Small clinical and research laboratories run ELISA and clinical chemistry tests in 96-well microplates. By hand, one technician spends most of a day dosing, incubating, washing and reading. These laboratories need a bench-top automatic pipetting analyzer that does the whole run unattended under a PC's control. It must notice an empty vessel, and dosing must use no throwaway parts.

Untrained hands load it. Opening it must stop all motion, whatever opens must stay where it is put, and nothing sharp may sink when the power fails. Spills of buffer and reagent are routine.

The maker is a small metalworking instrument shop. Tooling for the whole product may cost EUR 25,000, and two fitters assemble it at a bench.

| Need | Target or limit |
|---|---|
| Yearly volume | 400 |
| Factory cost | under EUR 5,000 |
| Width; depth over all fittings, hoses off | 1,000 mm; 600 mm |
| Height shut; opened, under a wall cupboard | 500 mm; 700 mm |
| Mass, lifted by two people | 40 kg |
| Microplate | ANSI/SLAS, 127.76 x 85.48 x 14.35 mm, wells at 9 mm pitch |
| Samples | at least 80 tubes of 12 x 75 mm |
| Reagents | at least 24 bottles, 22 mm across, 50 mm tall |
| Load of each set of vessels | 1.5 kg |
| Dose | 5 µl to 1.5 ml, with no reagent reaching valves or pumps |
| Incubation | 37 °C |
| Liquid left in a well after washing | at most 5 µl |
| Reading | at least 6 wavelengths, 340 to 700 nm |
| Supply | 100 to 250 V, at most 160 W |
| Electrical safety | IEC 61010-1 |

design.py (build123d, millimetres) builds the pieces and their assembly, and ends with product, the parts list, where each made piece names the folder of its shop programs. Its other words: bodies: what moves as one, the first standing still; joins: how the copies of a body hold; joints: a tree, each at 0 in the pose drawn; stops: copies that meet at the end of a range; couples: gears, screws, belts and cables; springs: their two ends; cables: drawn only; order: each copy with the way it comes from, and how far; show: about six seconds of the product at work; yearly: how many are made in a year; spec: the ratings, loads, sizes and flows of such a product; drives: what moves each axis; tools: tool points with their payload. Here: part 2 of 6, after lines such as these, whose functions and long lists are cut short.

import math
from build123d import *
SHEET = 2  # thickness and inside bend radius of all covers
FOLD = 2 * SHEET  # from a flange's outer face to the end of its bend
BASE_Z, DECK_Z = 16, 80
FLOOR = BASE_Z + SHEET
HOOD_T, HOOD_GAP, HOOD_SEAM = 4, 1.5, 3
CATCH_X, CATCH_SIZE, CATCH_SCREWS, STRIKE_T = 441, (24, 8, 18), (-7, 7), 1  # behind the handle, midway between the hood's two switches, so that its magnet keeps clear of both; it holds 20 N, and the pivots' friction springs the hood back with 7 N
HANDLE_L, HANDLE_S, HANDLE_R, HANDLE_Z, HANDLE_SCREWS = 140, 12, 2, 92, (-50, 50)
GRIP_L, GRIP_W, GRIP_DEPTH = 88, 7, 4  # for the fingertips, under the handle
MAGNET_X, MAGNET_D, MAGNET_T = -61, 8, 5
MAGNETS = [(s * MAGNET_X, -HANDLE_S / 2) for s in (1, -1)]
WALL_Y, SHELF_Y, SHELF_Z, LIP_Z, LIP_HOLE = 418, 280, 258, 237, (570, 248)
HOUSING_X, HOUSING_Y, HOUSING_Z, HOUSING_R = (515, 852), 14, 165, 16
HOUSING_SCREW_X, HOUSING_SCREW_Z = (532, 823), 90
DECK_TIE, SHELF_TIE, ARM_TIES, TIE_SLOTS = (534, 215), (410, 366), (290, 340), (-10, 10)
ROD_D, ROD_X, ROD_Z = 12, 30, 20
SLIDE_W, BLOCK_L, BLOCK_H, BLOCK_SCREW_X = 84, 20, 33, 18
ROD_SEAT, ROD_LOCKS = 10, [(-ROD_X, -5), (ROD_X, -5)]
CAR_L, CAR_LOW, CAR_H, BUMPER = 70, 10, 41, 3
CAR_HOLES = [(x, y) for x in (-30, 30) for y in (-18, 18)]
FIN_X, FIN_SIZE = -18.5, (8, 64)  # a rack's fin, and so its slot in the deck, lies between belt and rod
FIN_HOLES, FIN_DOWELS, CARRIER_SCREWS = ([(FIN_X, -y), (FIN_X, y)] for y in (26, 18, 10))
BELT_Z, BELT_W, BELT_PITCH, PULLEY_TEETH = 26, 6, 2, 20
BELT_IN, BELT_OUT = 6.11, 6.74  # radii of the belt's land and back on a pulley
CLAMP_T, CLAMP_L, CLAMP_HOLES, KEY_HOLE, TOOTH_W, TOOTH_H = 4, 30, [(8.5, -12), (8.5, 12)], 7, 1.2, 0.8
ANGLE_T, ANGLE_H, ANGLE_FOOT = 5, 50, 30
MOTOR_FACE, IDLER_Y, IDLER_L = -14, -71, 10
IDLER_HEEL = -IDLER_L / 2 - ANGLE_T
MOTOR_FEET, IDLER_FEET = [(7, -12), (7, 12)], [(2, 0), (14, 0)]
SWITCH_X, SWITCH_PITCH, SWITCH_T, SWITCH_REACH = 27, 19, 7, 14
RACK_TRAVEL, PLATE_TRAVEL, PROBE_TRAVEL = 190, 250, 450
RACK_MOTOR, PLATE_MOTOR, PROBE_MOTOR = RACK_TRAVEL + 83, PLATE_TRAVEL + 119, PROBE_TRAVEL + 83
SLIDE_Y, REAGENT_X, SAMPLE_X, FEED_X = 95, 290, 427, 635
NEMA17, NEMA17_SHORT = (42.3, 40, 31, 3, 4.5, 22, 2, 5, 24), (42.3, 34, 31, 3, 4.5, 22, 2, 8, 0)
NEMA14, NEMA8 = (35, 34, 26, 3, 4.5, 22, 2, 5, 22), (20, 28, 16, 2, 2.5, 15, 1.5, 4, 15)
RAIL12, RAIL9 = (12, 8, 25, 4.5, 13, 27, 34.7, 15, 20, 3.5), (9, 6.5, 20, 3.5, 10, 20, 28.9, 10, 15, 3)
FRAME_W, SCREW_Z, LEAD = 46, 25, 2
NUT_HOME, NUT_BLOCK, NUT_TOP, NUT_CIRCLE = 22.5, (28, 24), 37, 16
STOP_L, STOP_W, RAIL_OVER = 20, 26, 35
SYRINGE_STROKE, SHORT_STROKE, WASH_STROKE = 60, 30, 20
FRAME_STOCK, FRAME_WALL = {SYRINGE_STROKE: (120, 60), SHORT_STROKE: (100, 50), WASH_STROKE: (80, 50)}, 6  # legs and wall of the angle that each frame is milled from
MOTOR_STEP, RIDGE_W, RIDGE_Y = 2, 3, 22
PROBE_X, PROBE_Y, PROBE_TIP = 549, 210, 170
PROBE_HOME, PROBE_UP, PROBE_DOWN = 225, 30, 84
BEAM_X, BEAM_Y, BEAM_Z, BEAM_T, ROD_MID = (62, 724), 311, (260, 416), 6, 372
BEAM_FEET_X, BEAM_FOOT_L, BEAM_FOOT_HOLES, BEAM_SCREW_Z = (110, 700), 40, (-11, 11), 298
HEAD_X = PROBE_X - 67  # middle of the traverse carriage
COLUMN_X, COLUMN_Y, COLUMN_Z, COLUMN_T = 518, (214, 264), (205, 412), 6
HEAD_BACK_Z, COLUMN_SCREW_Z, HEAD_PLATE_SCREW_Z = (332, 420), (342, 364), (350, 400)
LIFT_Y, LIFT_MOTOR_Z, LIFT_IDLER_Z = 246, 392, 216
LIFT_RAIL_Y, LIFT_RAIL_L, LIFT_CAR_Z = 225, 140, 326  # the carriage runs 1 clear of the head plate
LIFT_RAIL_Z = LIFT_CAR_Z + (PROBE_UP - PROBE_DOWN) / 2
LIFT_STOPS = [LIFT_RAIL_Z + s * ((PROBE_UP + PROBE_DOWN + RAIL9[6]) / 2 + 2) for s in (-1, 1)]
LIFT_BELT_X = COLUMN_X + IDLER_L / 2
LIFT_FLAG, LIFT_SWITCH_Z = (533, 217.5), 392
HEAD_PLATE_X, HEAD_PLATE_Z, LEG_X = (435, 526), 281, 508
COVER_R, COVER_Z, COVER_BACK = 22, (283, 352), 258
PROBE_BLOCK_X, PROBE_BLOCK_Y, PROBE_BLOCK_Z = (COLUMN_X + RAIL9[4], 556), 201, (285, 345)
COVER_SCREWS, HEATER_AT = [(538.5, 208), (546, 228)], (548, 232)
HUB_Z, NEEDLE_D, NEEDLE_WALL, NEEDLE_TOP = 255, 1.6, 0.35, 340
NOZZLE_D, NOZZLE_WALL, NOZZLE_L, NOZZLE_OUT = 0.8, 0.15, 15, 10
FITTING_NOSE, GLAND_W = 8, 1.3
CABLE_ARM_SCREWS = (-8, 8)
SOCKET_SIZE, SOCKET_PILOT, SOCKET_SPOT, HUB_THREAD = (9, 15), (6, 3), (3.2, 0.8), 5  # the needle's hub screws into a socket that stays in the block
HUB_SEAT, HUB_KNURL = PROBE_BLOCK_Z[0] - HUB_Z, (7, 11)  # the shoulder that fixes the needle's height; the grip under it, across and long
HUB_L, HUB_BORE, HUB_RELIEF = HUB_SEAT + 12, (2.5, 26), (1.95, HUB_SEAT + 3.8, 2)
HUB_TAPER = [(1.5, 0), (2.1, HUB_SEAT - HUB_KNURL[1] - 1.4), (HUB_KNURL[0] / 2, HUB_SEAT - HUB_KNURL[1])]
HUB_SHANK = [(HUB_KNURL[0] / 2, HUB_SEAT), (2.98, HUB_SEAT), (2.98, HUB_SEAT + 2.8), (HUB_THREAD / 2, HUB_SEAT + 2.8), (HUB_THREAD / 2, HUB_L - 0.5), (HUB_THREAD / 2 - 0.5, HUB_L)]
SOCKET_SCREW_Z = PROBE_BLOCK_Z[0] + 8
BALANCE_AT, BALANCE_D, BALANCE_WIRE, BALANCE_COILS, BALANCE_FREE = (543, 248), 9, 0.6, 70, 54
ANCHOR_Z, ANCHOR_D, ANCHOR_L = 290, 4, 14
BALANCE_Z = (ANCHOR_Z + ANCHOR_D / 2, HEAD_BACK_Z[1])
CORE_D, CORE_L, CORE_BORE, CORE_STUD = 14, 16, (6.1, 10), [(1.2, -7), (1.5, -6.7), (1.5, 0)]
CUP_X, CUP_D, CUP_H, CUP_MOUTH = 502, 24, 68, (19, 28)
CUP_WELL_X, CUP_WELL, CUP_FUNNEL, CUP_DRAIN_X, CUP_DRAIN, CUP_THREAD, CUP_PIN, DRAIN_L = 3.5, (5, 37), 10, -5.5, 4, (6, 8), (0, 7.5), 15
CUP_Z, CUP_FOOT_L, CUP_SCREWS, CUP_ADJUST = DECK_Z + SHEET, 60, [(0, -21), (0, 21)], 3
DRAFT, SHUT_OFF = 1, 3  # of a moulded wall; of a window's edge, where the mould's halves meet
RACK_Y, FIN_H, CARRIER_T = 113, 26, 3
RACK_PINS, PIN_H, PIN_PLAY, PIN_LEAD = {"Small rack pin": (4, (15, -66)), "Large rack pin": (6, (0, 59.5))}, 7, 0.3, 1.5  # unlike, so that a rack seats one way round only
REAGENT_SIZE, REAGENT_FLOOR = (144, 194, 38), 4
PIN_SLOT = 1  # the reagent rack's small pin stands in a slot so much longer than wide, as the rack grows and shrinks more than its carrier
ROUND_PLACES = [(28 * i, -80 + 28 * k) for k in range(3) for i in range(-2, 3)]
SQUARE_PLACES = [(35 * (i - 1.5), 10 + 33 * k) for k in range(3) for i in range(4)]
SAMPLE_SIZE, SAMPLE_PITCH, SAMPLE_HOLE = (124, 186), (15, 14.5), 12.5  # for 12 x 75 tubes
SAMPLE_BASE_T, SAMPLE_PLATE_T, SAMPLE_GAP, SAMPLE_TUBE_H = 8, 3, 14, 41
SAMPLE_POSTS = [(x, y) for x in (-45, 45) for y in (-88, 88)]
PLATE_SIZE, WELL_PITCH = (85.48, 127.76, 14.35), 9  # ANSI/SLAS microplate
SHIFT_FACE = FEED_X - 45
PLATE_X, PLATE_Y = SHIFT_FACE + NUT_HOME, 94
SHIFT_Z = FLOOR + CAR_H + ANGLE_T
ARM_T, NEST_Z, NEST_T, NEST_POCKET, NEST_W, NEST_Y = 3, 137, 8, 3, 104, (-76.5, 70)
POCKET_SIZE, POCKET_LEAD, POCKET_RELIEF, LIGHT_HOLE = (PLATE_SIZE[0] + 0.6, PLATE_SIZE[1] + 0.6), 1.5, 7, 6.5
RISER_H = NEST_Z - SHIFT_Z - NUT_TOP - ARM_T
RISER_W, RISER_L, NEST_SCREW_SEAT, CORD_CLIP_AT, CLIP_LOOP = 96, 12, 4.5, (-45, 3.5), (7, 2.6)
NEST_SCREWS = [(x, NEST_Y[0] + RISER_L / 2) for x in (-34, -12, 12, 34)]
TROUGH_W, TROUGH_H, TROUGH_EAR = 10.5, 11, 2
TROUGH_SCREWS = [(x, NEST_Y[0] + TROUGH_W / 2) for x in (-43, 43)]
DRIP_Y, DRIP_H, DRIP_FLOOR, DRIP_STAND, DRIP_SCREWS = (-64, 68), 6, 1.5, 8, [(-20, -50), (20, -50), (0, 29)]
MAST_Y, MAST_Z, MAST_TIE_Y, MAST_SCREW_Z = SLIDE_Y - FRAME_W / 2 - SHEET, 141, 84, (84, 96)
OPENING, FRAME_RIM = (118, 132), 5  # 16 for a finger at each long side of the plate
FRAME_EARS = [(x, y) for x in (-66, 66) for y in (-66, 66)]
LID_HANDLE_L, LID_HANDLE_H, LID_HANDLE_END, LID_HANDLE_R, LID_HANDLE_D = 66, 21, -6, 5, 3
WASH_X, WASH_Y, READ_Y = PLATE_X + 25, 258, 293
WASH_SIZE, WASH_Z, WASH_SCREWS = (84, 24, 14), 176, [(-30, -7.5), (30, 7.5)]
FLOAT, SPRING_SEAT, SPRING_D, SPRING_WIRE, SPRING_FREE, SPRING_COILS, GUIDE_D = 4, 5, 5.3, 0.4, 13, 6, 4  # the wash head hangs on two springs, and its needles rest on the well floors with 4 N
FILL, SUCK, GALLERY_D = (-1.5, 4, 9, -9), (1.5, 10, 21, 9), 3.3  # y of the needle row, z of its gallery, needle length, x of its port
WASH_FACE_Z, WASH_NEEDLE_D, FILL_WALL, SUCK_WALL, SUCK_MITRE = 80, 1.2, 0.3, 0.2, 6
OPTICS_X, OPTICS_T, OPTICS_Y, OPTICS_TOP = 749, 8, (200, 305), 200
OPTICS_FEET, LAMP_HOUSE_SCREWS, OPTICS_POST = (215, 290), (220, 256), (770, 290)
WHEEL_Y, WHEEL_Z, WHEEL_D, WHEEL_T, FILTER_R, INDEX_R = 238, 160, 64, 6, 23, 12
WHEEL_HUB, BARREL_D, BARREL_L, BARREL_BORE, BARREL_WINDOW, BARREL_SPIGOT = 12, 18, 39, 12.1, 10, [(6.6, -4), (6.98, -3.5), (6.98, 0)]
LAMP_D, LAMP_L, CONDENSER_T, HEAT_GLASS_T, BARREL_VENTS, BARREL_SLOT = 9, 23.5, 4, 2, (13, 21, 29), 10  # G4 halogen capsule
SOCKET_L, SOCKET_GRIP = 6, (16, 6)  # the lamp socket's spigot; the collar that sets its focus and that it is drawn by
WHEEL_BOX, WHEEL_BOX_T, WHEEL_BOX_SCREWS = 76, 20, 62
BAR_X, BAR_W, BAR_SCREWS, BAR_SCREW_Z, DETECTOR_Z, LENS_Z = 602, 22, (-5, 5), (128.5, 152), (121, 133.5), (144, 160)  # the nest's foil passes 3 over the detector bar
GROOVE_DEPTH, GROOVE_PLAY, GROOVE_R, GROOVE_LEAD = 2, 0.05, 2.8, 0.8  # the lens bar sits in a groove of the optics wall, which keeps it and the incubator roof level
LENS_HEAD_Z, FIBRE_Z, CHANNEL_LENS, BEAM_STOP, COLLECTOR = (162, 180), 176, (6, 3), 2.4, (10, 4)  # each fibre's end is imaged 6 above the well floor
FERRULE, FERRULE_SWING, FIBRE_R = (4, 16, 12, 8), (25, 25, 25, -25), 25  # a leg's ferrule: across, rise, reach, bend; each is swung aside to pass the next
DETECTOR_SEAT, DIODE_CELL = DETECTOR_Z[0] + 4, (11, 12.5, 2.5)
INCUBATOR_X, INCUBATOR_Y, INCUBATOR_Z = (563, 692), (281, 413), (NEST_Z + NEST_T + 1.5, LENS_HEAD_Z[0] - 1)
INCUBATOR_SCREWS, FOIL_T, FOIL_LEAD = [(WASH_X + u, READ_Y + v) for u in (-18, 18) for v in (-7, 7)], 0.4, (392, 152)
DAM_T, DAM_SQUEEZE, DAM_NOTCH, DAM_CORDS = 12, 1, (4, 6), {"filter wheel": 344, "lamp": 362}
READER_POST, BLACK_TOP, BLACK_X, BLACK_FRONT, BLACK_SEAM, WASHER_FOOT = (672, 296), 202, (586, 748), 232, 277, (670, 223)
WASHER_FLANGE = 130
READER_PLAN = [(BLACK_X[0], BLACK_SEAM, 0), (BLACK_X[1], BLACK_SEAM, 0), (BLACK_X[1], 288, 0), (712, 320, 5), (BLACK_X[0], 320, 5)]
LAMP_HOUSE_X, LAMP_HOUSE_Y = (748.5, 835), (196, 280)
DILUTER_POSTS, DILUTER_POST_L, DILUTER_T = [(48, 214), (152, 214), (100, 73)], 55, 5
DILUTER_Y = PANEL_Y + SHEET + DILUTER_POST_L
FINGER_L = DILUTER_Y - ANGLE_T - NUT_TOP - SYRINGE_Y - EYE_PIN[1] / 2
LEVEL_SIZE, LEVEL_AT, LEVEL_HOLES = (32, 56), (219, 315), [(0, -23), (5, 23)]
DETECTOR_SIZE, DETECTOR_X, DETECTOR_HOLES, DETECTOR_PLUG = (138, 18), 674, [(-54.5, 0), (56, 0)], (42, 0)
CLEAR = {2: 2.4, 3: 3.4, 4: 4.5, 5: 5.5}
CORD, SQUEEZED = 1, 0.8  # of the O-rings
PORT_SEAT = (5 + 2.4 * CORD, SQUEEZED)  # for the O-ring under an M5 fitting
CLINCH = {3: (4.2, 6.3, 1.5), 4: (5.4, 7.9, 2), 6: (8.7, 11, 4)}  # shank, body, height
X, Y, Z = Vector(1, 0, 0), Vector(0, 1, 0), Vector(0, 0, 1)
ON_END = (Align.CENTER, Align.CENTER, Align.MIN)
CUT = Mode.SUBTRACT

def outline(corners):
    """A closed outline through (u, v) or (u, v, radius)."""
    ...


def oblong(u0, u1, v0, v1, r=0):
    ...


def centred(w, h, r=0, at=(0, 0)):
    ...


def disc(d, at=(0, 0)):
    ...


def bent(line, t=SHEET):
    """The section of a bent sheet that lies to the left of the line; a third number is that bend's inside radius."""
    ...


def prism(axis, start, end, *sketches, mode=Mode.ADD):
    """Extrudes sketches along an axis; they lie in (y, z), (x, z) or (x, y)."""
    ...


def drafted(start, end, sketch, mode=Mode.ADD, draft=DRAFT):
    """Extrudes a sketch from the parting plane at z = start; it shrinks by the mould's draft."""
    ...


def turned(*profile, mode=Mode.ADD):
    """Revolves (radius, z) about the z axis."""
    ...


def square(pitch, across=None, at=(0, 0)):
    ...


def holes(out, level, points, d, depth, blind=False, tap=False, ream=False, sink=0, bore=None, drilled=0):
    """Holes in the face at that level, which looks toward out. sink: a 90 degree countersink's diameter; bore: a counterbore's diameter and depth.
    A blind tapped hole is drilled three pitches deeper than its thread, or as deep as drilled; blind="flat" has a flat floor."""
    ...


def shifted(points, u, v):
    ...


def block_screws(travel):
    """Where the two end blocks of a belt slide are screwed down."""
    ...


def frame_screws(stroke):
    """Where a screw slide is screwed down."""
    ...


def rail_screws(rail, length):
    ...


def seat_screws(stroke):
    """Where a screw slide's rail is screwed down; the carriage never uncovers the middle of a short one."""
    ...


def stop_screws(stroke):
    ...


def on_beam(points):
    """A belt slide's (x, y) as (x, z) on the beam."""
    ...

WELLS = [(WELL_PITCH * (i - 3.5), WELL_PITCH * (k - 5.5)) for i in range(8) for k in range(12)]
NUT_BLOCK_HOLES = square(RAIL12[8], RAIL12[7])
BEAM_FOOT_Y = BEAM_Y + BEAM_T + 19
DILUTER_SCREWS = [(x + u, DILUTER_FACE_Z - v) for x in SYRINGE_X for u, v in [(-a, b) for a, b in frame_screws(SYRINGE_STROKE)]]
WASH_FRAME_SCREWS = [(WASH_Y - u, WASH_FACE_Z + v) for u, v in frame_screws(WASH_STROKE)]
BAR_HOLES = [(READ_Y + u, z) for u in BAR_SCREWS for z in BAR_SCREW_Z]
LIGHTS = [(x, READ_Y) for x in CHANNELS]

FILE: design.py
def make_hood_handle():
    with BuildPart() as handle:
        prism(X, -HANDLE_L / 2, HANDLE_L / 2, oblong(-HANDLE_S, 0, -HANDLE_S / 2, HANDLE_S / 2, HANDLE_R))
        prism(Z, -HANDLE_S / 2, GRIP_DEPTH - HANDLE_S / 2, centred(GRIP_L, GRIP_W, GRIP_W / 2, (0, -HANDLE_S / 2)), mode=CUT)
        holes(Y, 0, [(u, 0) for u in HANDLE_SCREWS], 3, 7, blind=True, tap=True)
        holes(-Z, -HANDLE_S / 2, MAGNETS, MAGNET_D + 0.1, MAGNET_T, blind=True)  # for the hood switches' magnets
    return handle.part


def make_catch_strike():  # lies under both of the handle's screws, so that the catch's pull goes straight into the handle
    with BuildPart() as strike:
        prism(Y, HOOD_T, HOOD_T + STRIKE_T, centred(2 * HANDLE_SCREWS[1] + 10, HANDLE_S, 2))
        holes(Y, HOOD_T + STRIKE_T, [(u, 0) for u in HANDLE_SCREWS], CLEAR[3], STRIKE_T)
    return strike.part


# ================================================================ belt slide: x across, y along, z from the mounting face
def make_end_block():
    with BuildPart() as block:
        prism(Y, -BLOCK_L, 0, outline([(-SLIDE_W / 2, 0), (SLIDE_W / 2, 0), (SLIDE_W / 2, BLOCK_H), (9, BLOCK_H), (9, 13, 4.5), (-9, 13, 4.5), (-9, BLOCK_H), (-SLIDE_W / 2, BLOCK_H)]))
        holes(Y, 0, [(-ROD_X, ROD_Z), (ROD_X, ROD_Z)], ROD_D, ROD_SEAT + 1, blind=True, ream=True)
        holes(Z, BLOCK_H, ROD_LOCKS, 4, BLOCK_H - ROD_Z, tap=True)
        holes(-Z, 0, [(-BLOCK_SCREW_X, -BLOCK_L / 2), (BLOCK_SCREW_X, -BLOCK_L / 2)], 4, 12, blind=True, tap=True)
        holes(Z, BLOCK_H, [(SWITCH_X + s * SWITCH_PITCH / 2, 2 - SWITCH_REACH) for s in (-1, 1)], 3, 6, blind=True, tap=True)
    return block.part


def make_carriage():
    roof = BELT_Z + BELT_OUT
    with BuildPart() as carriage:
        prism(Z, CAR_LOW, CAR_H, centred(SLIDE_W, CAR_L, 3))
        prism(Z, CAR_LOW, roof, centred(28, CAR_L), mode=CUT)
        holes(Y, CAR_L / 2, [(-ROD_X, ROD_Z), (ROD_X, ROD_Z)], ROD_D + 2, CAR_L, ream=True)
        holes(-Y, -CAR_L / 2, [(SWITCH_X, BLOCK_H + SWITCH_T / 2)], 3, 7.5, blind=True, ream=True)
        holes(Z, CAR_H, CAR_HOLES, 4, 9, blind=True, tap=True)
        holes(Z, CAR_H, FIN_HOLES, 3, 7, blind=True, tap=True)
        holes(Z, CAR_H, CLAMP_HOLES, 3, CAR_H - roof, tap=True)
    return carriage.part


def make_belt_clamp():
    recess, last, r = BELT_OUT - BELT_IN - 0.03, CLAMP_L // (2 * BELT_PITCH), TOOTH_W / 2
    with BuildPart() as clamp:
        prism(Z, -CLAMP_T, 0, oblong(-4.5, 12.5, -CLAMP_L / 2, CLAMP_L / 2, 1))
        prism(Z, -recess, 0, oblong(-5, 5, -CLAMP_L, CLAMP_L), mode=CUT)
        prism(Z, -recess - TOOTH_H, 0, *[centred(10, TOOTH_W, r, (-1, BELT_PITCH * k)) for k in range(1 - last, last)], mode=CUT)  # for the belt's teeth
        prism(Z, -recess - TOOTH_H, 0, *[centred(10, TOOTH_W + 4, r, (-1, s * (BELT_PITCH * last + 2))) for s in (-1, 1)], mode=CUT)  # the outermost two lie in the open ends
        holes(Z, 0, CLAMP_HOLES, CLEAR[3], CLAMP_T)
    return clamp.part


def angle(x):
    """Aluminium angle with its heel at (x, 0)."""
    return outline([(x, 0), (x + ANGLE_FOOT, 0), (x + ANGLE_FOOT, ANGLE_T), (x + ANGLE_T, ANGLE_T), (x + ANGLE_T, ANGLE_H), (x, ANGLE_H)])


def make_motor_bracket():
    with BuildPart() as bracket:
        prism(Y, -21, 21, angle(MOTOR_FACE))
        holes(-X, MOTOR_FACE, [(0, BELT_Z)], NEMA17[5] + 0.2, ANGLE_T, sink=NEMA17[5] + 1)
        holes(-X, MOTOR_FACE, square(NEMA17[2], at=(0, BELT_Z)), CLEAR[3], ANGLE_T)
        holes(-Z, 0, MOTOR_FEET, 4, ANGLE_T, tap=True)
    return bracket.part


def make_idler_bracket():
    with BuildPart() as bracket:
        prism(Y, -10, 10, angle(IDLER_HEEL))
        holes(-X, IDLER_HEEL, [(0, BELT_Z)], 5, ANGLE_T, tap=True)
        holes(-Z, 0, IDLER_FEET, 4, ANGLE_T, tap=True)
    return bracket.part


# ================================================================ screw slide: y from the motor's face, z from the rail's seat
def screw_frame(stroke):
    """The rail's seat, its datum ridge and the motor's face are milled in one set-up, so that screw and rail run parallel."""
    over = FRAME_WALL - ANGLE_T
    end, top = FRAME_STOCK[stroke][0] - over, ANGLE_H - ANGLE_T
    with BuildPart() as frame:
        prism(X, -FRAME_W / 2, FRAME_W / 2, outline([(-over, -ANGLE_T), (end, -ANGLE_T), (end, 0), (ANGLE_T, 0), (ANGLE_T, top), (0, top), (0, MOTOR_STEP), (-over, MOTOR_STEP)]))
        prism(Z, 0, over, oblong(-RAIL12[0] / 2 - RIDGE_W, -RAIL12[0] / 2, RIDGE_Y, stroke + RAIL_OVER))
        holes(-Y, 0, [(0, SCREW_Z)], NEMA17[5] + 0.2, ANGLE_T, sink=NEMA17[5] + 1)
        holes(Y, ANGLE_T, square(NEMA17[2], at=(0, SCREW_Z)), CLEAR[3], ANGLE_T, sink=6.8)
        holes(Z, 0, seat_screws(stroke) + stop_screws(stroke), 3, ANGLE_T, tap=True)
        holes(Z, 0, frame_screws(stroke), CLEAR[4], ANGLE_T)
    return frame.part


def make_long_frame():
    return screw_frame(SYRINGE_STROKE)


def make_short_frame():
    with BuildPart() as frame:
        add(screw_frame(SHORT_STROKE))
        holes(X, FRAME_W / 2, [(ANGLE_T / 2, z - SHIFT_Z) for z in MAST_SCREW_Z], 3, 5, blind=True, tap=True)
    return frame.part


def make_wash_frame():
    return screw_frame(WASH_STROKE)


def make_nut_block():
    end = NUT_BLOCK[1] / 2
    with BuildPart() as block:
        prism(Z, RAIL12[4], NUT_TOP, centred(*NUT_BLOCK, 1))
        holes(Z, NUT_TOP, NUT_BLOCK_HOLES, CLEAR[3], NUT_TOP - RAIL12[4])
        holes(-Y, -end, [(0, SCREW_Z)], 10.4, 2 * end, sink=11.2)
        holes(-Y, -end, [(0, SCREW_Z + s * NUT_CIRCLE / 2) for s in (-1, 1)], 3, 6, blind=True, tap=True)
        holes(Y, end, [(0, RAIL12[4] + SWITCH_T / 2)], 3, 8, blind=True, ream=True)
    return block.part


def make_stop_block():
    with BuildPart() as block:
        prism(Z, 0, RAIL12[4], oblong(-STOP_W / 2, STOP_W / 2, 0, STOP_L))
        holes(Z, RAIL12[4], [(s * SWITCH_PITCH / 2, SWITCH_REACH) for s in (-1, 1)], CLEAR[3], RAIL12[4])
    return block.part


# ================================================================ gantry and probe
def make_beam():
    back = BEAM_Y + BEAM_T
    with BuildPart() as beam:
        prism(Y, BEAM_Y, back, oblong(*BEAM_X, *BEAM_Z, 2))
        holes(-Y, BEAM_Y, on_beam(block_screws(PROBE_TRAVEL) + shifted(IDLER_FEET, 0, IDLER_Y)), CLEAR[4], BEAM_T)
        prism(Y, BEAM_Y, back, *[disc(KEY_HOLE, p) for p in on_beam(shifted(CLAMP_HOLES, 0, PROBE_X - PROBE_HOME))], mode=CUT)  # reach the belt clamp's screws
        holes(-Y, BEAM_Y, [(x + u, BEAM_SCREW_Z) for x in BEAM_FEET_X for u in BEAM_FOOT_HOLES], CLEAR[4], BEAM_T, sink=9)
        prism(Y, BEAM_Y, back, *[centred(9, CLEAR[4], CLEAR[4] / 2, p) for p in on_beam(shifted(MOTOR_FEET, 0, PROBE_MOTOR))], mode=CUT)
    return beam.part


def make_beam_foot():
    with BuildPart() as foot:
        prism(X, -BEAM_FOOT_L / 2, BEAM_FOOT_L / 2, angle(0))
        holes(-Y, 0, [(u, BEAM_SCREW_Z - SHELF_Z) for u in BEAM_FOOT_HOLES], 4, ANGLE_T, tap=True)
        holes(-Z, 0, [(u, BEAM_FOOT_Y - BEAM_Y - BEAM_T) for u in BEAM_FOOT_HOLES], CLEAR[4], ANGLE_T)
    return foot.part


def make_head_back():
    front, back = COLUMN_Y[1], BEAM_Y - CAR_H
    with BuildPart() as plate:
        prism(Y, front, back, oblong(HEAD_X - 26, COLUMN_X + 2, *HEAD_BACK_Z, 2))
        holes(-Y, front, [(HEAD_X + v, ROD_MID - u) for u, v in CAR_HOLES], CLEAR[4], back - front, sink=9)
        holes(Y, back, [(COLUMN_X - COLUMN_T / 2, z) for z in COLUMN_SCREW_Z], CLEAR[3], back - front, sink=6.8)
        holes(Z, HEAD_BACK_Z[1], [(HEAD_X + u, (front + back) / 2) for u in CABLE_ARM_SCREWS], 3, 7, blind=True, tap=True)
    return plate.part


def make_cable_arm():  # its slanted back corner clears the traverse motor at the end of travel
    (x, y), front, back, top = BALANCE_AT, COLUMN_Y[1] - 3, COLUMN_Y[1] + 14, HEAD_BACK_Z[1] + SHEET
    with BuildPart() as arm:
        prism(Z, HEAD_BACK_Z[1], top, outline([(HEAD_X - 14, front, 3), (x - 22, front, 5), (x - 6, y - 2, 3), (x + 6, y - 2, 3), (x + 6, y + 10, 5), (x - 12, back, 8), (HEAD_X + 14, back, 5), (HEAD_X + 14, 352, 3), (HEAD_X - 14, 352, 3)]))
        holes(Z, top, [(x, y + 3.5)], 3, SHEET)  # the lift spring's hook goes round the web before it
        holes(Z, top, [(HEAD_X + u, (COLUMN_Y[1] + BEAM_Y - CAR_H) / 2) for u in CABLE_ARM_SCREWS], CLEAR[3], SHEET)
        prism(Z, HEAD_BACK_Z[1], top, *[centred(2.5, 5, 1, (HEAD_X + u, y)) for u in TIE_SLOTS for y in ARM_TIES], mode=CUT)  # for cable ties
    return arm.part


def make_column():
    left = COLUMN_X - COLUMN_T
    with BuildPart() as column:
        prism(X, left, COLUMN_X, oblong(*COLUMN_Y, *COLUMN_Z, 2))
        slots = [(NEMA14[5] + 0.2, (LIFT_Y, LIFT_MOTOR_Z))] + [(CLEAR[3], p) for p in square(NEMA14[2], at=(LIFT_Y, LIFT_MOTOR_Z))]
        prism(X, left, COLUMN_X, *[centred(d, d + 3, d / 2, p) for d, p in slots], mode=CUT)  # the motor slides up to tighten the belt
        holes(X, COLUMN_X, [(LIFT_Y, LIFT_IDLER_Z)], 5, COLUMN_T, tap=True)
        holes(X, COLUMN_X, shifted(rail_screws(RAIL9, LIFT_RAIL_L), LIFT_RAIL_Y, LIFT_RAIL_Z), 3, COLUMN_T, tap=True)
        holes(X, COLUMN_X, [(LIFT_RAIL_Y, z) for z in LIFT_STOPS], 4, COLUMN_T, ream=True)
        holes(Y, COLUMN_Y[1], [(left + COLUMN_T / 2, z) for z in COLUMN_SCREW_Z], 3, 7, blind=True, tap=True)
        holes(-Y, COLUMN_Y[0], [(left + COLUMN_T / 2, z) for z in HEAD_PLATE_SCREW_Z], 3, 5, blind=True, tap=True)
    return column.part


def make_head_plate():
    (x0, x1), front, top = HEAD_PLATE_X, COLUMN_Y[0] - SHEET, COLUMN_Z[1] - 2
    with BuildPart() as plate:
        prism(Y, front, COLUMN_Y[0], outline([(x0 + FOLD, top), (x0 + FOLD, HEAD_PLATE_Z), (LEG_X, HEAD_PLATE_Z, 5), (LEG_X, COLUMN_Z[0], 4), (x1, COLUMN_Z[0], 2), (x1, 387, 1), (548, 387, 2), (548, top, 2)]))
        prism(Z, HEAD_PLATE_Z + 1, top - 1, bent([(x0, COLUMN_Y[1] - 4), (x0, front), (x0 + 10, front)]))
        holes(-Y, front, [(COLUMN_X - COLUMN_T / 2, z) for z in HEAD_PLATE_SCREW_Z], CLEAR[3], SHEET)
        holes(-Y, front, [(LIFT_FLAG[0] + s * SWITCH_PITCH / 2, LIFT_SWITCH_Z) for s in (-1, 1)], CLINCH[3][0], SHEET)
    return plate.part


def make_probe_block():  # insulates the needle for level sensing; its datum edge lies against the side of the rail's carriage and keeps the needle upright
    (x0, x1), (z0, z1), back, datum = PROBE_BLOCK_X, PROBE_BLOCK_Z, LIFT_Y - BELT_OUT, LIFT_RAIL_Y + RAIL9[5] / 2
    with BuildPart() as block:
        prism(Z, z0, z1, oblong(x0 + 6, x1, PROBE_BLOCK_Y, back))
        prism(Z, LIFT_CAR_Z - CLAMP_L / 2, z1, outline([(x0, LIFT_RAIL_Y - 11.5), (x1, LIFT_RAIL_Y - 11.5), (x1, back), (COLUMN_X + 1, back), (COLUMN_X + 1, datum), (x0, datum)]))
        holes(X, x1, square(RAIL9[8], RAIL9[7], (LIFT_RAIL_Y, LIFT_CAR_Z)), CLEAR[3], x1 - x0, bore=(6, x1 - x0 - 5.5))
        holes(Y, back, shifted(CLAMP_HOLES, LIFT_BELT_X, LIFT_CAR_Z), 3, 7, blind=True, tap=True)
        holes(Y, back, [(BALANCE_AT[0], ANCHOR_Z)], 3, 7.5, blind=True, tap=True)
        holes(-Z, z0, [(PROBE_X, PROBE_Y)], *SOCKET_SIZE, blind="flat")
        holes(-Z, z0, [(PROBE_X, PROBE_Y)], 4, z1 - z0 - 13, blind=True)
        holes(Z, z1, [(PROBE_X, PROBE_Y)], 5, 6.3, blind="flat", tap=True, bore=PORT_SEAT, drilled=FITTING_NOSE)
        holes(Z, z1 - FITTING_NOSE, [(PROBE_X, PROBE_Y)], NEEDLE_D + 0.2, 5, bore=(NEEDLE_D + 2 * SQUEEZED, GLAND_W))  # the fitting's nose shuts the needle's O-ring in
        holes(-Y, PROBE_BLOCK_Y, [(PROBE_X, SOCKET_SCREW_Z)], 3, PROBE_Y - PROBE_BLOCK_Y, tap=True)
        holes(-Z, z0, COVER_SCREWS, 3, 7, blind=True, tap=True)
        holes(Z, z1, [HEATER_AT], 3, 7.5, blind=True, tap=True, sink=4.8)
        holes(Z, z1, [LIFT_FLAG], 3, 6, blind="flat")
        holes(X, x1, shifted(LEVEL_HOLES, *LEVEL_AT), 3, 7.5, blind=True, tap=True)
    return block.part


def probe_cover_plan(inset):
    r, back = COVER_R - inset, COVER_BACK - inset
    return outline([(PROBE_X - r, PROBE_Y - r, r), (PROBE_X + r, PROBE_Y - r, r), (PROBE_X + r, back, 6 - inset), (PROBE_X - r, back)])


def probe_cover_outside():
    with BuildPart() as cover:
        drafted(COVER_Z[1], COVER_Z[0], probe_cover_plan(0))
        fillet(cover.faces().sort_by(Axis.Z)[0].edges(), 1.5)
    return cover.part


def probe_cover_window():  # clears rail, belt and idler
    front, back = PROBE_Y - 5, COVER_BACK + 12
    with BuildPart() as window:
        drafted(COVER_Z[1], COVER_Z[0], outline([(COLUMN_X, front), (536.5, front, 4.5), (536.5, 230.5), (541.5, 230.5, 4.5), (541.5, back), (COLUMN_X, back)]), draft=SHUT_OFF)
    return window.part


def make_probe_cover():
    z0, z1 = COVER_Z
    with BuildPart() as cover:
        add(probe_cover_outside())
        with BuildPart(mode=CUT) as room:
            drafted(z1, z0 + SHEET, probe_cover_plan(SHEET))
            fillet(room.faces().sort_by(Axis.Z)[0].edges(), 0.8)
        add(probe_cover_window(), mode=CUT)
        holes(-Z, z0, COVER_SCREWS, CLEAR[3], SHEET)
        holes(-Z, z0, [(PROBE_X, PROBE_Y)], HUB_KNURL[0] + 1, SHEET)
    return cover.part

def make_probe_socket():  # its set screw sits in the spot and carries the level signal
    d, length = SOCKET_SIZE
    with BuildPart() as socket:
        turned((0, 0), (d / 2 - 0.02, 0), (d / 2 - 0.02, length - 0.4), (d / 2 - 0.42, length), (0, length))
        holes(-Z, 0, [(0, 0)], HUB_THREAD, length, tap=True, bore=SOCKET_PILOT)
        holes(-Y, -d / 2, [(0, SOCKET_SCREW_Z - PROBE_BLOCK_Z[0])], *SOCKET_SPOT, blind="flat")
    return socket.part


def make_probe_hub():  # the grip is knurled
    r, middle, width = HUB_RELIEF
    with BuildPart() as hub:
        turned((0, 0), *HUB_TAPER, *HUB_SHANK, (0, HUB_L))
        turned(*[(r + u, middle + s * width / 2) for u, s in ((0, -1), (1, -1), (1, 1), (0, 1))], mode=CUT)
        holes(Z, HUB_L, [(0, 0)], *HUB_BORE, blind=True)
        holes(-Z, 0, [(0, 0)], NEEDLE_D + 0.05, HUB_L - HUB_BORE[1] + 1)
    return hub.part


def tube(d, wall, length):
    with BuildPart() as needle:
        Cylinder(d / 2, length, align=ON_END)
        Hole(d / 2 - wall)
    return needle.part


def make_probe_needle():
    return tube(NEEDLE_D, NEEDLE_WALL, NEEDLE_TOP - PROBE_TIP - NOZZLE_OUT)


def make_probe_nozzle():
    return tube(NOZZLE_D, NOZZLE_WALL, NOZZLE_L)


def make_lift_spring():  # hooked in the cable arm and in the groove of the probe block's anchor
    return tube(BALANCE_D, BALANCE_WIRE, BALANCE_Z[1] - BALANCE_Z[0])


def make_heater_core():
    with BuildPart() as core:
        turned((0, CORE_STUD[0][1]), *CORE_STUD, (CORE_D / 2, 0), (CORE_D / 2, CORE_L - 0.5), (CORE_D / 2 - 0.5, CORE_L), (0, CORE_L))
        holes(Z, CORE_L, [(0, 0)], *CORE_BORE, blind="flat")
    return core.part


def make_wash_cup():
    """A funnel leads the needle into a narrow blind well, which it fills; the rinse rises round the needle and spills over into the drain."""
    weir = CUP_H - CUP_MOUTH[1]
    with BuildPart() as cup:
        turned((0, 0), (CUP_D / 2, 0), (CUP_D / 2, CUP_H - 0.5), (CUP_D / 2 - 0.5, CUP_H), (0, CUP_H))
        holes(Z, CUP_H, [(0, 0)], *CUP_MOUTH, blind="flat")
        holes(Z, weir, [(CUP_WELL_X, 0)], *CUP_WELL, blind="flat", sink=CUP_FUNNEL)
        holes(-Z, 0, [(CUP_DRAIN_X, 0)], *CUP_THREAD, blind=True, tap=True)
        holes(-Z, 0, [(CUP_DRAIN_X, 0)], CUP_DRAIN, weir)
        holes(-Z, 0, [CUP_PIN], 3.1, 4, blind=True)
    return cup.part


def make_cup_foot():  # slides along y in its slots, so that the well is set under the lowered needle; x is taught
    with BuildPart() as foot:
        prism(Z, 0, SHEET, centred(CUP_D, CUP_FOOT_L, 3))
        prism(Z, 0, SHEET, *[centred(CLEAR[3], CLEAR[3] + 2 * CUP_ADJUST, CLEAR[3] / 2, p) for p in CUP_SCREWS], mode=CUT)
        holes(Z, SHEET, [(CUP_DRAIN_X, 0)], 6.2, SHEET)
        holes(Z, SHEET, [CUP_PIN], 3.2, SHEET)
    return foot.part


# ================================================================ racks
def make_rack_fin():
    with BuildPart() as fin:
        prism(Z, 0, FIN_H, centred(*FIN_SIZE, 0, (FIN_X, 0)))
        holes(Z, FIN_H, FIN_HOLES, CLEAR[3], FIN_H, sink=6.8)
        holes(Z, FIN_H, FIN_DOWELS, 3, 13.5, blind=True, ream=True)
        holes(Z, FIN_H, CARRIER_SCREWS, 3, 7, blind=True, tap=True)
    return fin.part


def make_rack_carrier():
    with BuildPart() as carrier:
        prism(Z, -CARRIER_T, 0, centred(120, 180, 5))
        holes(Z, 0, shifted(CARRIER_SCREWS, 0, SLIDE_Y - RACK_Y), CLEAR[3], CARRIER_T, sink=6.8)
        holes(Z, 0, shifted(FIN_DOWELS, 0, SLIDE_Y - RACK_Y), 3.1, CARRIER_T, ream=True, sink=3.4)
        holes(Z, 0, [at for _, at in RACK_PINS.values()], 3, CARRIER_T, ream=True, sink=3.4)
    return carrier.part


def make_reagent_rack():
    w, length, h = REAGENT_SIZE
    with BuildPart() as rack:
        prism(Z, 0, h, centred(w, length, 2))
        prism(Z, REAGENT_FLOOR, h, *[disc(24, p) for p in ROUND_PLACES], *[centred(29, 27, 5.5, p) for p in SQUARE_PLACES], mode=CUT)
        for d, at in RACK_PINS.values():
            holes(-Z, 0, [at], d + PIN_PLAY, PIN_H + 1, blind="flat", sink=d + PIN_PLAY + 2 * PIN_LEAD)
        d, at = RACK_PINS["Small rack pin"]
        prism(Z, 0, PIN_H + 1, centred(d + PIN_PLAY, d + PIN_PLAY + PIN_SLOT, (d + PIN_PLAY) / 2, at), mode=CUT)
    return rack.part


def sample_place(column, row):
    return SAMPLE_PITCH[0] * (column - 3.5), SAMPLE_PITCH[1] * (row - 5.5)


def make_sample_base():
    with BuildPart() as base:
        prism(Z, 0, SAMPLE_BASE_T, centred(*SAMPLE_SIZE, 3))
        holes(Z, SAMPLE_BASE_T, SAMPLE_POSTS, 3, SAMPLE_BASE_T, tap=True)
        for d, at in RACK_PINS.values():
            holes(-Z, 0, [at], d + PIN_PLAY, SAMPLE_BASE_T, sink=d + PIN_PLAY + 2 * PIN_LEAD)
    return base.part


def make_sample_plate():
    with BuildPart() as plate:
        prism(Z, 0, SAMPLE_PLATE_T, centred(*SAMPLE_SIZE, 3))
        holes(Z, SAMPLE_PLATE_T, [sample_place(i, k) for i in range(8) for k in range(12)], SAMPLE_HOLE, SAMPLE_PLATE_T)
        holes(Z, SAMPLE_PLATE_T, SAMPLE_POSTS, CLEAR[3], SAMPLE_PLATE_T)
    return plate.part


# ================================================================ plate
def make_nest_arm():
    front, wide, half = NEST_Y[0], RISER_W / 2, 14
    with BuildPart() as arm:
        prism(Z, 0, ARM_T, outline([(-wide, front, 2), (wide, front, 2), (wide, front + RISER_L, 2), (half, -40, 10), (half, 36, 2), (-half, 36, 2), (-half, -40, 10), (-wide, front + RISER_L, 2)]))
        holes(Z, ARM_T, [(v, SLIDE_Y - PLATE_Y + u) for u, v in NUT_BLOCK_HOLES], CLEAR[3], ARM_T)
        holes(Z, ARM_T, NEST_SCREWS + DRIP_SCREWS, 3, ARM_T, tap=True)
    return arm.part


def make_nest_riser():  # keeps the heat in the nest
    with BuildPart() as riser:
        prism(Z, 0, RISER_H, oblong(-RISER_W / 2, RISER_W / 2, NEST_Y[0], NEST_Y[0] + RISER_L))
        holes(Z, RISER_H, NEST_SCREWS, CLEAR[3], RISER_H)
    return riser.part


def nest_blank():
    with BuildPart() as nest:
        prism(Z, 0, NEST_T, oblong(-NEST_W / 2, NEST_W / 2, *NEST_Y, 4))
        prism(Z, NEST_T - NEST_POCKET, NEST_T, centred(*POCKET_SIZE, 3.2), centred(NEST_W + 10, 30), mode=CUT)  # ANSI/SLAS footprint, finger room
    return nest.part


def make_nest():
    w, length = POCKET_SIZE
    with BuildPart() as nest:
        add(nest_blank())
        loft([Pos(0, 0, NEST_T - POCKET_LEAD + u) * centred(w + 2 * u, length + 2 * u) for u in (0, POCKET_LEAD)], mode=CUT)
        holes(Z, NEST_T, square(w, length), POCKET_RELIEF, NEST_POCKET, blind="flat")  # for every corner radius that the standard allows
        holes(Z, NEST_T - NEST_POCKET, WELLS, LIGHT_HOLE, NEST_T - NEST_POCKET)
        holes(Z, NEST_T, NEST_SCREWS, CLEAR[3], NEST_T, bore=(6, NEST_SCREW_SEAT))
        holes(Z, NEST_T, TROUGH_SCREWS, 3, NEST_T, tap=True)
        holes(-X, -NEST_W / 2, [CORD_CLIP_AT], 3, 5.8, blind=True, tap=True)
    return nest.part


def make_drip_tray():  # rides under the nest and catches what runs through it or over it
    half, wall = RISER_W / 2, 2
    with BuildPart() as tray:
        prism(Z, 0, DRIP_H, oblong(-half, half, *DRIP_Y, 6))
        prism(Z, DRIP_FLOOR, DRIP_H, oblong(wall - half, half - wall, DRIP_Y[0] + wall, DRIP_Y[1] - wall, 6 - wall), mode=CUT)
        prism(Z, 0, DRIP_H, *[disc(10, p) for p in DRIP_SCREWS])
        holes(Z, DRIP_H, DRIP_SCREWS, CLEAR[3], DRIP_H, sink=6.8)
    return tray.part


def make_cable_mast():  # carries the moving end of the plate's flat cable
    x0, x1, end, low, high = DECK_TIE[0] - 14, DECK_TIE[0] + 14, SHIFT_FACE + 7, MAST_SCREW_Z[0] - 5, MAST_SCREW_Z[1] + 5
    with BuildPart() as mast:
        prism(Y, MAST_Y, MAST_Y + SHEET, outline([(x0, DECK_Z + 8, 2), (x1 + 4, DECK_Z + 8, 4), (x1 + 13, low, 4), (end, low, 2), (end, high, 2), (x1, high, 6), (x1, MAST_Z - FOLD), (x0, MAST_Z - FOLD)]))
        prism(X, x0, x1, bent([(MAST_TIE_Y + 8, MAST_Z), (MAST_Y, MAST_Z), (MAST_Y, MAST_Z - 10)]))
        prism(Z, MAST_Z - SHEET, MAST_Z, *[centred(2.5, 5, 1, (DECK_TIE[0] + u, MAST_TIE_Y)) for u in TIE_SLOTS], mode=CUT)
        holes(-Y, MAST_Y, [(SHIFT_FACE + ANGLE_T / 2, z) for z in MAST_SCREW_Z], CLEAR[3], SHEET)
    return mast.part


def make_priming_trough():  # takes what the wash head runs off until its air is out, and waits under it between runs
    middle = (0, TROUGH_SCREWS[0][1])
    with BuildPart() as trough:
        prism(Z, 0, TROUGH_EAR, centred(RISER_W, TROUGH_W, 0, middle))
        prism(Z, 0, TROUGH_H, centred(76, TROUGH_W, 0, middle))
        prism(Z, 1, TROUGH_H, centred(72, TROUGH_W - 3, 3.2, middle), mode=CUT)
        holes(Z, TROUGH_EAR, TROUGH_SCREWS, CLEAR[3], TROUGH_EAR)
    return trough.part


def make_plate_frame():
    w, length = OPENING
    with BuildPart() as frame:
        ear = [(w / 2 + FRAME_RIM, -length / 2 + 7, 3.5), (w / 2 + FRAME_RIM + 7, -length / 2 + 7, 3), (w / 2 + FRAME_RIM + 7, -length / 2 - 7, 4)]
        right = ear[::-1] + [(u, -v, r) for u, v, r in ear]
        prism(Z, 0, 4, outline(right + [(-u, -v, r) for u, v, r in right]))
        prism(Z, 2, 4, centred(w + 5, length + 7, 3.5), mode=CUT)
        prism(Z, 0, 4, centred(w, length, 4), mode=CUT)
        holes(Z, 4, FRAME_EARS, CLEAR[3], 4)
    return frame.part


def make_plate_lid():
    with BuildPart() as lid:
        prism(Z, 0, 2, centred(OPENING[0] + 4, OPENING[1] + 6, 3.5))
        holes(Z, 2, [(0, s * LID_HANDLE_L / 2) for s in (-1, 1)], 3.2, 2)
    return lid.part


def make_lid_handle():
    half = LID_HANDLE_L / 2
    with BuildPart() as handle:
        with BuildLine(Plane.YZ):
            FilletPolyline((-half, LID_HANDLE_END), (-half, LID_HANDLE_H), (half, LID_HANDLE_H), (half, LID_HANDLE_END), radius=LID_HANDLE_R)
        with BuildSketch(Plane.XY.offset(LID_HANDLE_END)):
            with Locations((0, -half)):
                Circle(LID_HANDLE_D / 2)
        sweep()
    return handle.part


def make_parking_frame():
    w, length = PLATE_SIZE[0] + 1, PLATE_SIZE[1] + 1
    with BuildPart() as frame:
        prism(Z, 0, 7, centred(w + 18, length + 10, 1))
        prism(Z, 3, 7, centred(w + 30, length - 44), centred(w, length + 20), mode=CUT)
        prism(Z, 0, 7, centred(w, length, 3.2), mode=CUT)
    return frame.part


# ================================================================ washer
def make_wash_manifold():
    w, deep, h = WASH_SIZE
    with BuildPart() as manifold:
        prism(Z, 0, h, centred(w, deep, 1))
        for y, z, _, port in (FILL, SUCK):
            for out in (-X, X):
                holes(out, out.X * w / 2, [(y, z)], 4, 9.5, blind=True, tap=True, drilled=w / 2)
            holes(-Y, -deep / 2, [(port, z)], 3, 4.5, blind=True, tap=True, drilled=deep / 2 + y)
            holes(-Z, 0, [(x, y) for x, _ in WELLS[::12]], WASH_NEEDLE_D + 0.05, z)
        holes(Z, h, WASH_SCREWS, 3, h, tap=True, bore=(SPRING_D + 0.3, SPRING_SEAT))
    return manifold.part


def make_fill_needle():
    return tube(WASH_NEEDLE_D, FILL_WALL, FILL[2])


def make_suction_needle():  # the mitre keeps it open by 0.1 on the well's floor, which leaves 4 ul
    d, length, rise = WASH_NEEDLE_D, SUCK[2], WASH_NEEDLE_D * math.tan(math.radians(SUCK_MITRE))
    with BuildPart() as needle:
        add(tube(d, SUCK_WALL, length))
        prism(Y, -d, d, outline([(-d, length - 1.5 * rise), (d, length + rise / 2), (-d, length + rise / 2)]), mode=CUT)
    return needle.part


def make_float_spring():
    return tube(SPRING_D, SPRING_WIRE, SPRING_SEAT + FLOAT)


def make_wash_arm():
    seat, top, mid = OPTICS_X - ANGLE_T - NUT_TOP, WASH_Z + WASH_SIZE[2] + FLOAT, WASH_FACE_Z + NUT_HOME + WASH_STROKE
    with BuildPart() as arm:
        prism(Y, WASH_Y - NUT_BLOCK[0] / 2, WASH_Y + NUT_BLOCK[0] / 2, bent([(seat, mid - 13), (seat, top + ARM_T), (WASH_X - 40, top + ARM_T)], ARM_T))
        holes(X, seat, shifted(NUT_BLOCK_HOLES, WASH_Y, mid), CLEAR[3], ARM_T)
        holes(Z, top + ARM_T, shifted(WASH_SCREWS, WASH_X, WASH_Y), GUIDE_D + 0.2, ARM_T)
    return arm.part


def make_optics_wall():
    (y0, y1), right, step, shoulder = OPTICS_Y, OPTICS_X + OPTICS_T, WHEEL_Y + WHEEL_BOX / 2, HOUSING_Z - SHEET - 0.5
    middle, half = sum(LENS_Z) / 2, (LENS_Z[1] - LENS_Z[0] + GROOVE_PLAY) / 2
    flank = [(READ_Y - BAR_W / 2 - GROOVE_R, half, GROOVE_R), (y1 - GROOVE_LEAD, half, 0), (y1, half + GROOVE_LEAD, 0)]
    with BuildPart() as wall:
        prism(X, OPTICS_X, right, outline([(y0, FLOOR), (y1, FLOOR), (y1, shoulder), (step, shoulder, 2), (step, OPTICS_TOP, 3), (y0, OPTICS_TOP, 3)]))
        prism(X, OPTICS_X, OPTICS_X + GROOVE_DEPTH, outline([(y, middle + s * v, r) for s in (1, -1) for y, v, r in flank[::s]]), mode=CUT)
        holes(X, right, square(WHEEL_BOX_SCREWS, at=(WHEEL_Y, WHEEL_Z)) + WASH_FRAME_SCREWS, 4, OPTICS_T, tap=True)
        holes(X, right, BAR_HOLES + [(OPTICS_POST[1], HOUSING_SCREW_Z)], CLEAR[4], OPTICS_T)
        holes(X, right, [(WHEEL_Y, WHEEL_Z + FILTER_R)], 6.05, OPTICS_T)
        holes(X, right, [(WHEEL_Y, WHEEL_Z + INDEX_R)], 5, OPTICS_T, tap=True)
        holes(-Z, FLOOR, [(OPTICS_X + OPTICS_T / 2, y) for y in OPTICS_FEET], 4, 11, blind=True, tap=True)
        holes(Z, OPTICS_TOP, [(OPTICS_X + OPTICS_T / 2, y) for y in LAMP_HOUSE_SCREWS], 3, 7, blind=True, tap=True)
    return wall.part


def make_wheel_housing():
    with BuildPart() as housing:
        prism(Z, 0, WHEEL_BOX_T, centred(WHEEL_BOX, WHEEL_BOX, 5))
        prism(Z, 0, WHEEL_BOX_T - 4, disc(WHEEL_D + 4), mode=CUT)
        holes(Z, WHEEL_BOX_T, square(WHEEL_BOX_SCREWS), CLEAR[4], WHEEL_BOX_T)
        holes(Z, WHEEL_BOX_T, [(0, 0)], NEMA8[5] + 0.2, 4, sink=NEMA8[5] + 1)
        holes(Z, WHEEL_BOX_T, square(NEMA8[2]), CLEAR[2], 4)
        holes(Z, WHEEL_BOX_T, [(0, FILTER_R)], 14, 4, ream=True)
        holes(Y, WHEEL_BOX / 2, [(0, 11)], 5, 6)  # reaches the wheel's set screw
    return housing.part


def filter_places():
    return [(FILTER_R * math.sin(k * math.pi / 4), FILTER_R * math.cos(k * math.pi / 4)) for k in range(8)]


def make_filter_wheel():
    with BuildPart() as wheel:
        turned((0, 0), (WHEEL_D / 2, 0), (WHEEL_D / 2, WHEEL_T), (WHEEL_HUB / 2, WHEEL_T), (WHEEL_HUB / 2, 2 * WHEEL_T), (0, 2 * WHEEL_T))
        holes(Z, 2 * WHEEL_T, [(0, 0)], NEMA8[7], 2 * WHEEL_T, ream=True)
        holes(-Z, 0, filter_places(), 10, WHEEL_T, bore=(12.6, 4))
        holes(-Z, 0, [(0, INDEX_R)], 3.1, 2, blind="flat")
        holes(Y, WHEEL_HUB / 2, [(0, 1.5 * WHEEL_T)], 3, WHEEL_HUB / 2, tap=True)
    return wheel.part


def make_lamp_barrel():  # air comes in at the front and leaves by the slot on top; a spent lamp is drawn back by its spigot's length and lifted out of that slot
    with BuildPart() as barrel:
        turned((0, BARREL_SPIGOT[0][1]), *BARREL_SPIGOT, (BARREL_D / 2, 0), (BARREL_D / 2, BARREL_L - 0.5), (BARREL_D / 2 - 0.5, BARREL_L), (0, BARREL_L))
        holes(Z, BARREL_L, [(0, 0)], BARREL_WINDOW, BARREL_L - BARREL_SPIGOT[0][1], bore=(BARREL_BORE, BARREL_L))
        prism(Y, 0, BARREL_D, oblong(-BARREL_SLOT / 2, BARREL_SLOT / 2, BARREL_VENTS[0] - BARREL_SLOT / 2, BARREL_L + BARREL_SLOT, BARREL_SLOT / 2), mode=CUT)
        holes(-X, -BARREL_D / 2, [(0, BARREL_L - SOCKET_L / 2)], 3, 5, tap=True)
        holes(-X, -BARREL_D / 2, [(0, z) for z in BARREL_VENTS], 5, 6)
    return barrel.part


def optics_bar(z, screw_z, *corners, sunk=0):
    """A bar that reaches from the optics wall, where it stands between the heights z, across the plate's path; sunk: how far it goes into the wall."""
    end = OPTICS_X + sunk
    prism(Y, READ_Y - BAR_W / 2, READ_Y + BAR_W / 2, outline([(end, z[0]), (end, z[1]), *corners]))
    holes(X, end, [(READ_Y + u, screw_z) for u in BAR_SCREWS], 4, 10 + sunk, blind=True, tap=True)


def make_lens_bar():
    (low, top), (d, thick), neck, head, root = LENS_HEAD_Z, CHANNEL_LENS, (697, 710), READER_POST[0] + 5, 5.2
    with BuildPart() as bar:
        optics_bar(LENS_Z, BAR_SCREW_Z[1], (neck[1], LENS_Z[1], root), (neck[1], low + 6), (head, low + 6, root), (head, top), (BAR_X, top), (BAR_X, low), (neck[0], low, root), (neck[0], LENS_Z[0]), sunk=GROOVE_DEPTH)
        holes(Z, top, LIGHTS, 3.5, top - low - thick - 2.5, blind="flat", bore=(FERRULE[0] + 0.05, top - FIBRE_Z))
        holes(-Z, low, LIGHTS, BEAM_STOP, thick + 3, bore=(d + 0.1, thick + 1))
        holes(Z, top, [READER_POST], 3, 8, blind=True, tap=True)
        holes(-Z, low, INCUBATOR_SCREWS, 3, 7, blind=True, tap=True)
    return bar.part


def make_incubator_roof():
    """The plate incubates at the far end of its feed, between the warm nest and this warm roof, which hangs on insulating washers under the lens bar."""
    (x0, x1), (y0, y1), (low, top) = INCUBATOR_X, INCUBATOR_Y, INCUBATOR_Z
    with BuildPart() as roof:
        prism(Y, y0, y1 - FOLD - 1, bent([(x1, low), (x1, top), (x0, top), (x0, low)]))
        prism(X, x0 + FOLD + 1, x1 - FOLD - 1, bent([(y1, low), (y1, top), (y1 - 10, top)]))
        holes(Z, top, LIGHTS, 5, SHEET)
        holes(-Z, top - SHEET, INCUBATOR_SCREWS, CLEAR[3], SHEET, sink=6.8)
    return roof.part


def make_detector_bar():
    """Each photodiode looks up from a dark cell through a sealed collector lens; the board hangs under the bar, inside a drip edge."""
    (low, top), (d, thick), (w, length, deep) = DETECTOR_Z, COLLECTOR, DIODE_CELL
    with BuildPart() as bar:
        optics_bar(DETECTOR_Z, BAR_SCREW_Z[0], (BAR_X, top), (BAR_X, low))
        prism(Z, low, DETECTOR_SEAT, centred(DETECTOR_SIZE[0] + 3, DETECTOR_SIZE[1] + 1, 2.6, (DETECTOR_X, READ_Y)), mode=CUT)
        prism(Z, low, DETECTOR_SEAT + deep, *[centred(w, length, 2.1, p) for p in LIGHTS], mode=CUT)
        holes(Z, top, LIGHTS, d - 1, top - DETECTOR_SEAT - deep, bore=(d + 0.1, thick))
        holes(-Z, DETECTOR_SEAT, shifted(DETECTOR_HOLES, DETECTOR_X, READ_Y), 3, 5.5, blind=True, tap=True)
    return bar.part


def reader_cover_outside():
    with BuildPart() as cover:
        drafted(HOUSING_Z, BLACK_TOP, outline(READER_PLAN))
        chamfer(cover.faces().sort_by(Axis.Z)[-1].edges(), 1)
    return cover.part


def reader_cover_windows():
    (_, y0, _), (x1, *_), (_, y2, _), (_, y3, _), _ = READER_PLAN
    with BuildPart() as windows:
        drafted(HOUSING_Z, BLACK_TOP - SHEET, oblong(681, x1 + 4, y0 - 4, y2 - 1), draft=SHUT_OFF)  # for the light guides and the washer's hoses
        prism(Y, y2 + SHEET, y3 + 8, outline([(716, HOUSING_Z), (737, HOUSING_Z), (735, 183, 3), (718, 183, 3)]))  # for the washer's hoses
    return windows.part


def make_reader_cover():
    (x0, y0, _), (x1, *_), (_, y2, _), (x3, y3, r), _ = READER_PLAN
    with BuildPart() as cover:
        add(reader_cover_outside())
        with BuildPart(mode=CUT) as room:
            drafted(HOUSING_Z, BLACK_TOP - SHEET, outline([(x0 + SHEET, y0 + SHEET, SHEET), (x1 + 2, y0 + SHEET), (x1 + 2, y2 - 4.5), (x3 - 0.8, y3 - SHEET, r - SHEET), (x0 + SHEET, y3 - SHEET, r - SHEET)]))
            fillet(room.faces().sort_by(Axis.Z)[-1].edges(), 0.8)
        add(reader_cover_windows(), mode=CUT)
        holes(Z, BLACK_TOP, [READER_POST], CLEAR[3], SHEET)
    return cover.part


def make_washer_cover():
    """Open at the back: one thumb screw frees it, and it slides out under the shield to bare the wash head."""
    (x0, x1), y0, y1, x, low = BLACK_X, BLACK_FRONT, BLACK_SEAM, WASHER_FOOT[0], BLACK_TOP - FOLD - 2
    with BuildPart() as cover:
        prism(X, x0 + FOLD + 2, x1, bent([(y1, BLACK_TOP), (y0, BLACK_TOP), (y0, low)]))
        prism(Y, y0 + FOLD + 2, y1, bent([(x0 + 10, BLACK_TOP), (x0, BLACK_TOP), (x0, low)]))
        prism(Y, y0, y0 + SHEET, oblong(x0, x1, HOUSING_Z, low))
        prism(X, x0, x0 + SHEET, oblong(y0 + SHEET + 0.3, y1, HOUSING_Z, low))
        prism(Y, y0, y0 + SHEET, centred(WASHER_FLANGE + 4, 2 * FOLD + 4, 0.9, (x, HOUSING_Z)), mode=CUT)  # bend reliefs
        prism(X, x - WASHER_FLANGE / 2, x + WASHER_FLANGE / 2, bent([(WASHER_FOOT[1] - 6, HOUSING_Z), (y0 + SHEET, HOUSING_Z), (y0 + SHEET, HOUSING_Z + 10)]))
        holes(Z, HOUSING_Z + SHEET, [WASHER_FOOT], CLEAR[3], SHEET)
    return cover.part


def make_lamp_house():
    (x0, x1), (y0, y1), low = LAMP_HOUSE_X, LAMP_HOUSE_Y, HOUSING_Z + 0.3
    with BuildPart() as house:
        prism(X, x0, x1 - FOLD - 1, bent([(y1, low), (y1, BLACK_TOP), (y0, BLACK_TOP), (y0, low)]))
        prism(Y, y0 + FOLD + 1, y1 - FOLD - 1, bent([(x1, low), (x1, BLACK_TOP), (x1 - 10, BLACK_TOP)]))
        holes(Z, BLACK_TOP, [(OPTICS_X + OPTICS_T / 2, y) for y in LAMP_HOUSE_SCREWS], CLEAR[3], SHEET)
        holes(Z, BLACK_TOP, [(765 + 5.5 * k, y) for k in range(11) for y in (212, 256)], 3, SHEET)
        prism(Y, y1 - SHEET, y1, *[centred(5, 22, 2.5, (764 + 9.5 * k, 183)) for k in range(7)], mode=CUT)  # where the fan's air comes in
    return house.part


def make_front_dam():  # with the optics wall and the rear dam it ducts the fan's air past the lamp, and none past the plate
    right, top = HOUSING_X[1] - SHEET + DAM_SQUEEZE, HOUSING_Z - SHEET + DAM_SQUEEZE
    with BuildPart() as dam:
        prism(Y, OPTICS_Y[0] - DAM_T, OPTICS_Y[0], outline([(OPTICS_X, DECK_Z), (right, DECK_Z), (right, top, 3), (OPTICS_X, top)]))
    return dam.part


def make_rear_dam():  # two cords lie in the notches of its top edge
    left, front, back, top, (w, deep) = OPTICS_X + (OPTICS_T - DAM_T) / 2, OPTICS_Y[1], WALL_Y + DAM_SQUEEZE, HOUSING_Z - SHEET + DAM_SQUEEZE, DAM_NOTCH
    with BuildPart() as dam:
        prism(X, left, left + DAM_T, oblong(front, back, DECK_Z, top))
        prism(X, left, left + DAM_T, *[centred(w, 2 * deep, w / 2, (y, top)) for y in DAM_CORDS.values()], mode=CUT)
    return dam.part


# ================================================================ diluter and wash fluids
def make_diluter_plate():
    with BuildPart() as plate:
        prism(Y, DILUTER_Y, DILUTER_Y + DILUTER_T, oblong(42, 158, 26, 222, 4))
        holes(-Y, DILUTER_Y, DILUTER_POSTS, CLEAR[4], DILUTER_T)
        holes(-Y, DILUTER_Y, DILUTER_SCREWS, 4, DILUTER_T, tap=True)
        prism(Y, DILUTER_Y, DILUTER_Y + DILUTER_T, oblong(56, 144, 156, 204, 8), mode=CUT)  # for the leads
    return plate.part


def make_plunger_finger():
    with BuildPart() as finger:
        prism(Z, 0, ARM_T, centred(*NUT_BLOCK, 2))
        prism(Z, 0, FINGER_L, centred(5, 9, 2))
        holes(Z, ARM_T, NUT_BLOCK_HOLES, CLEAR[3], ARM_T)
        holes(Z, FINGER_L, [(0, 0)], 3, 9, blind=True, tap=True)
    return finger.part
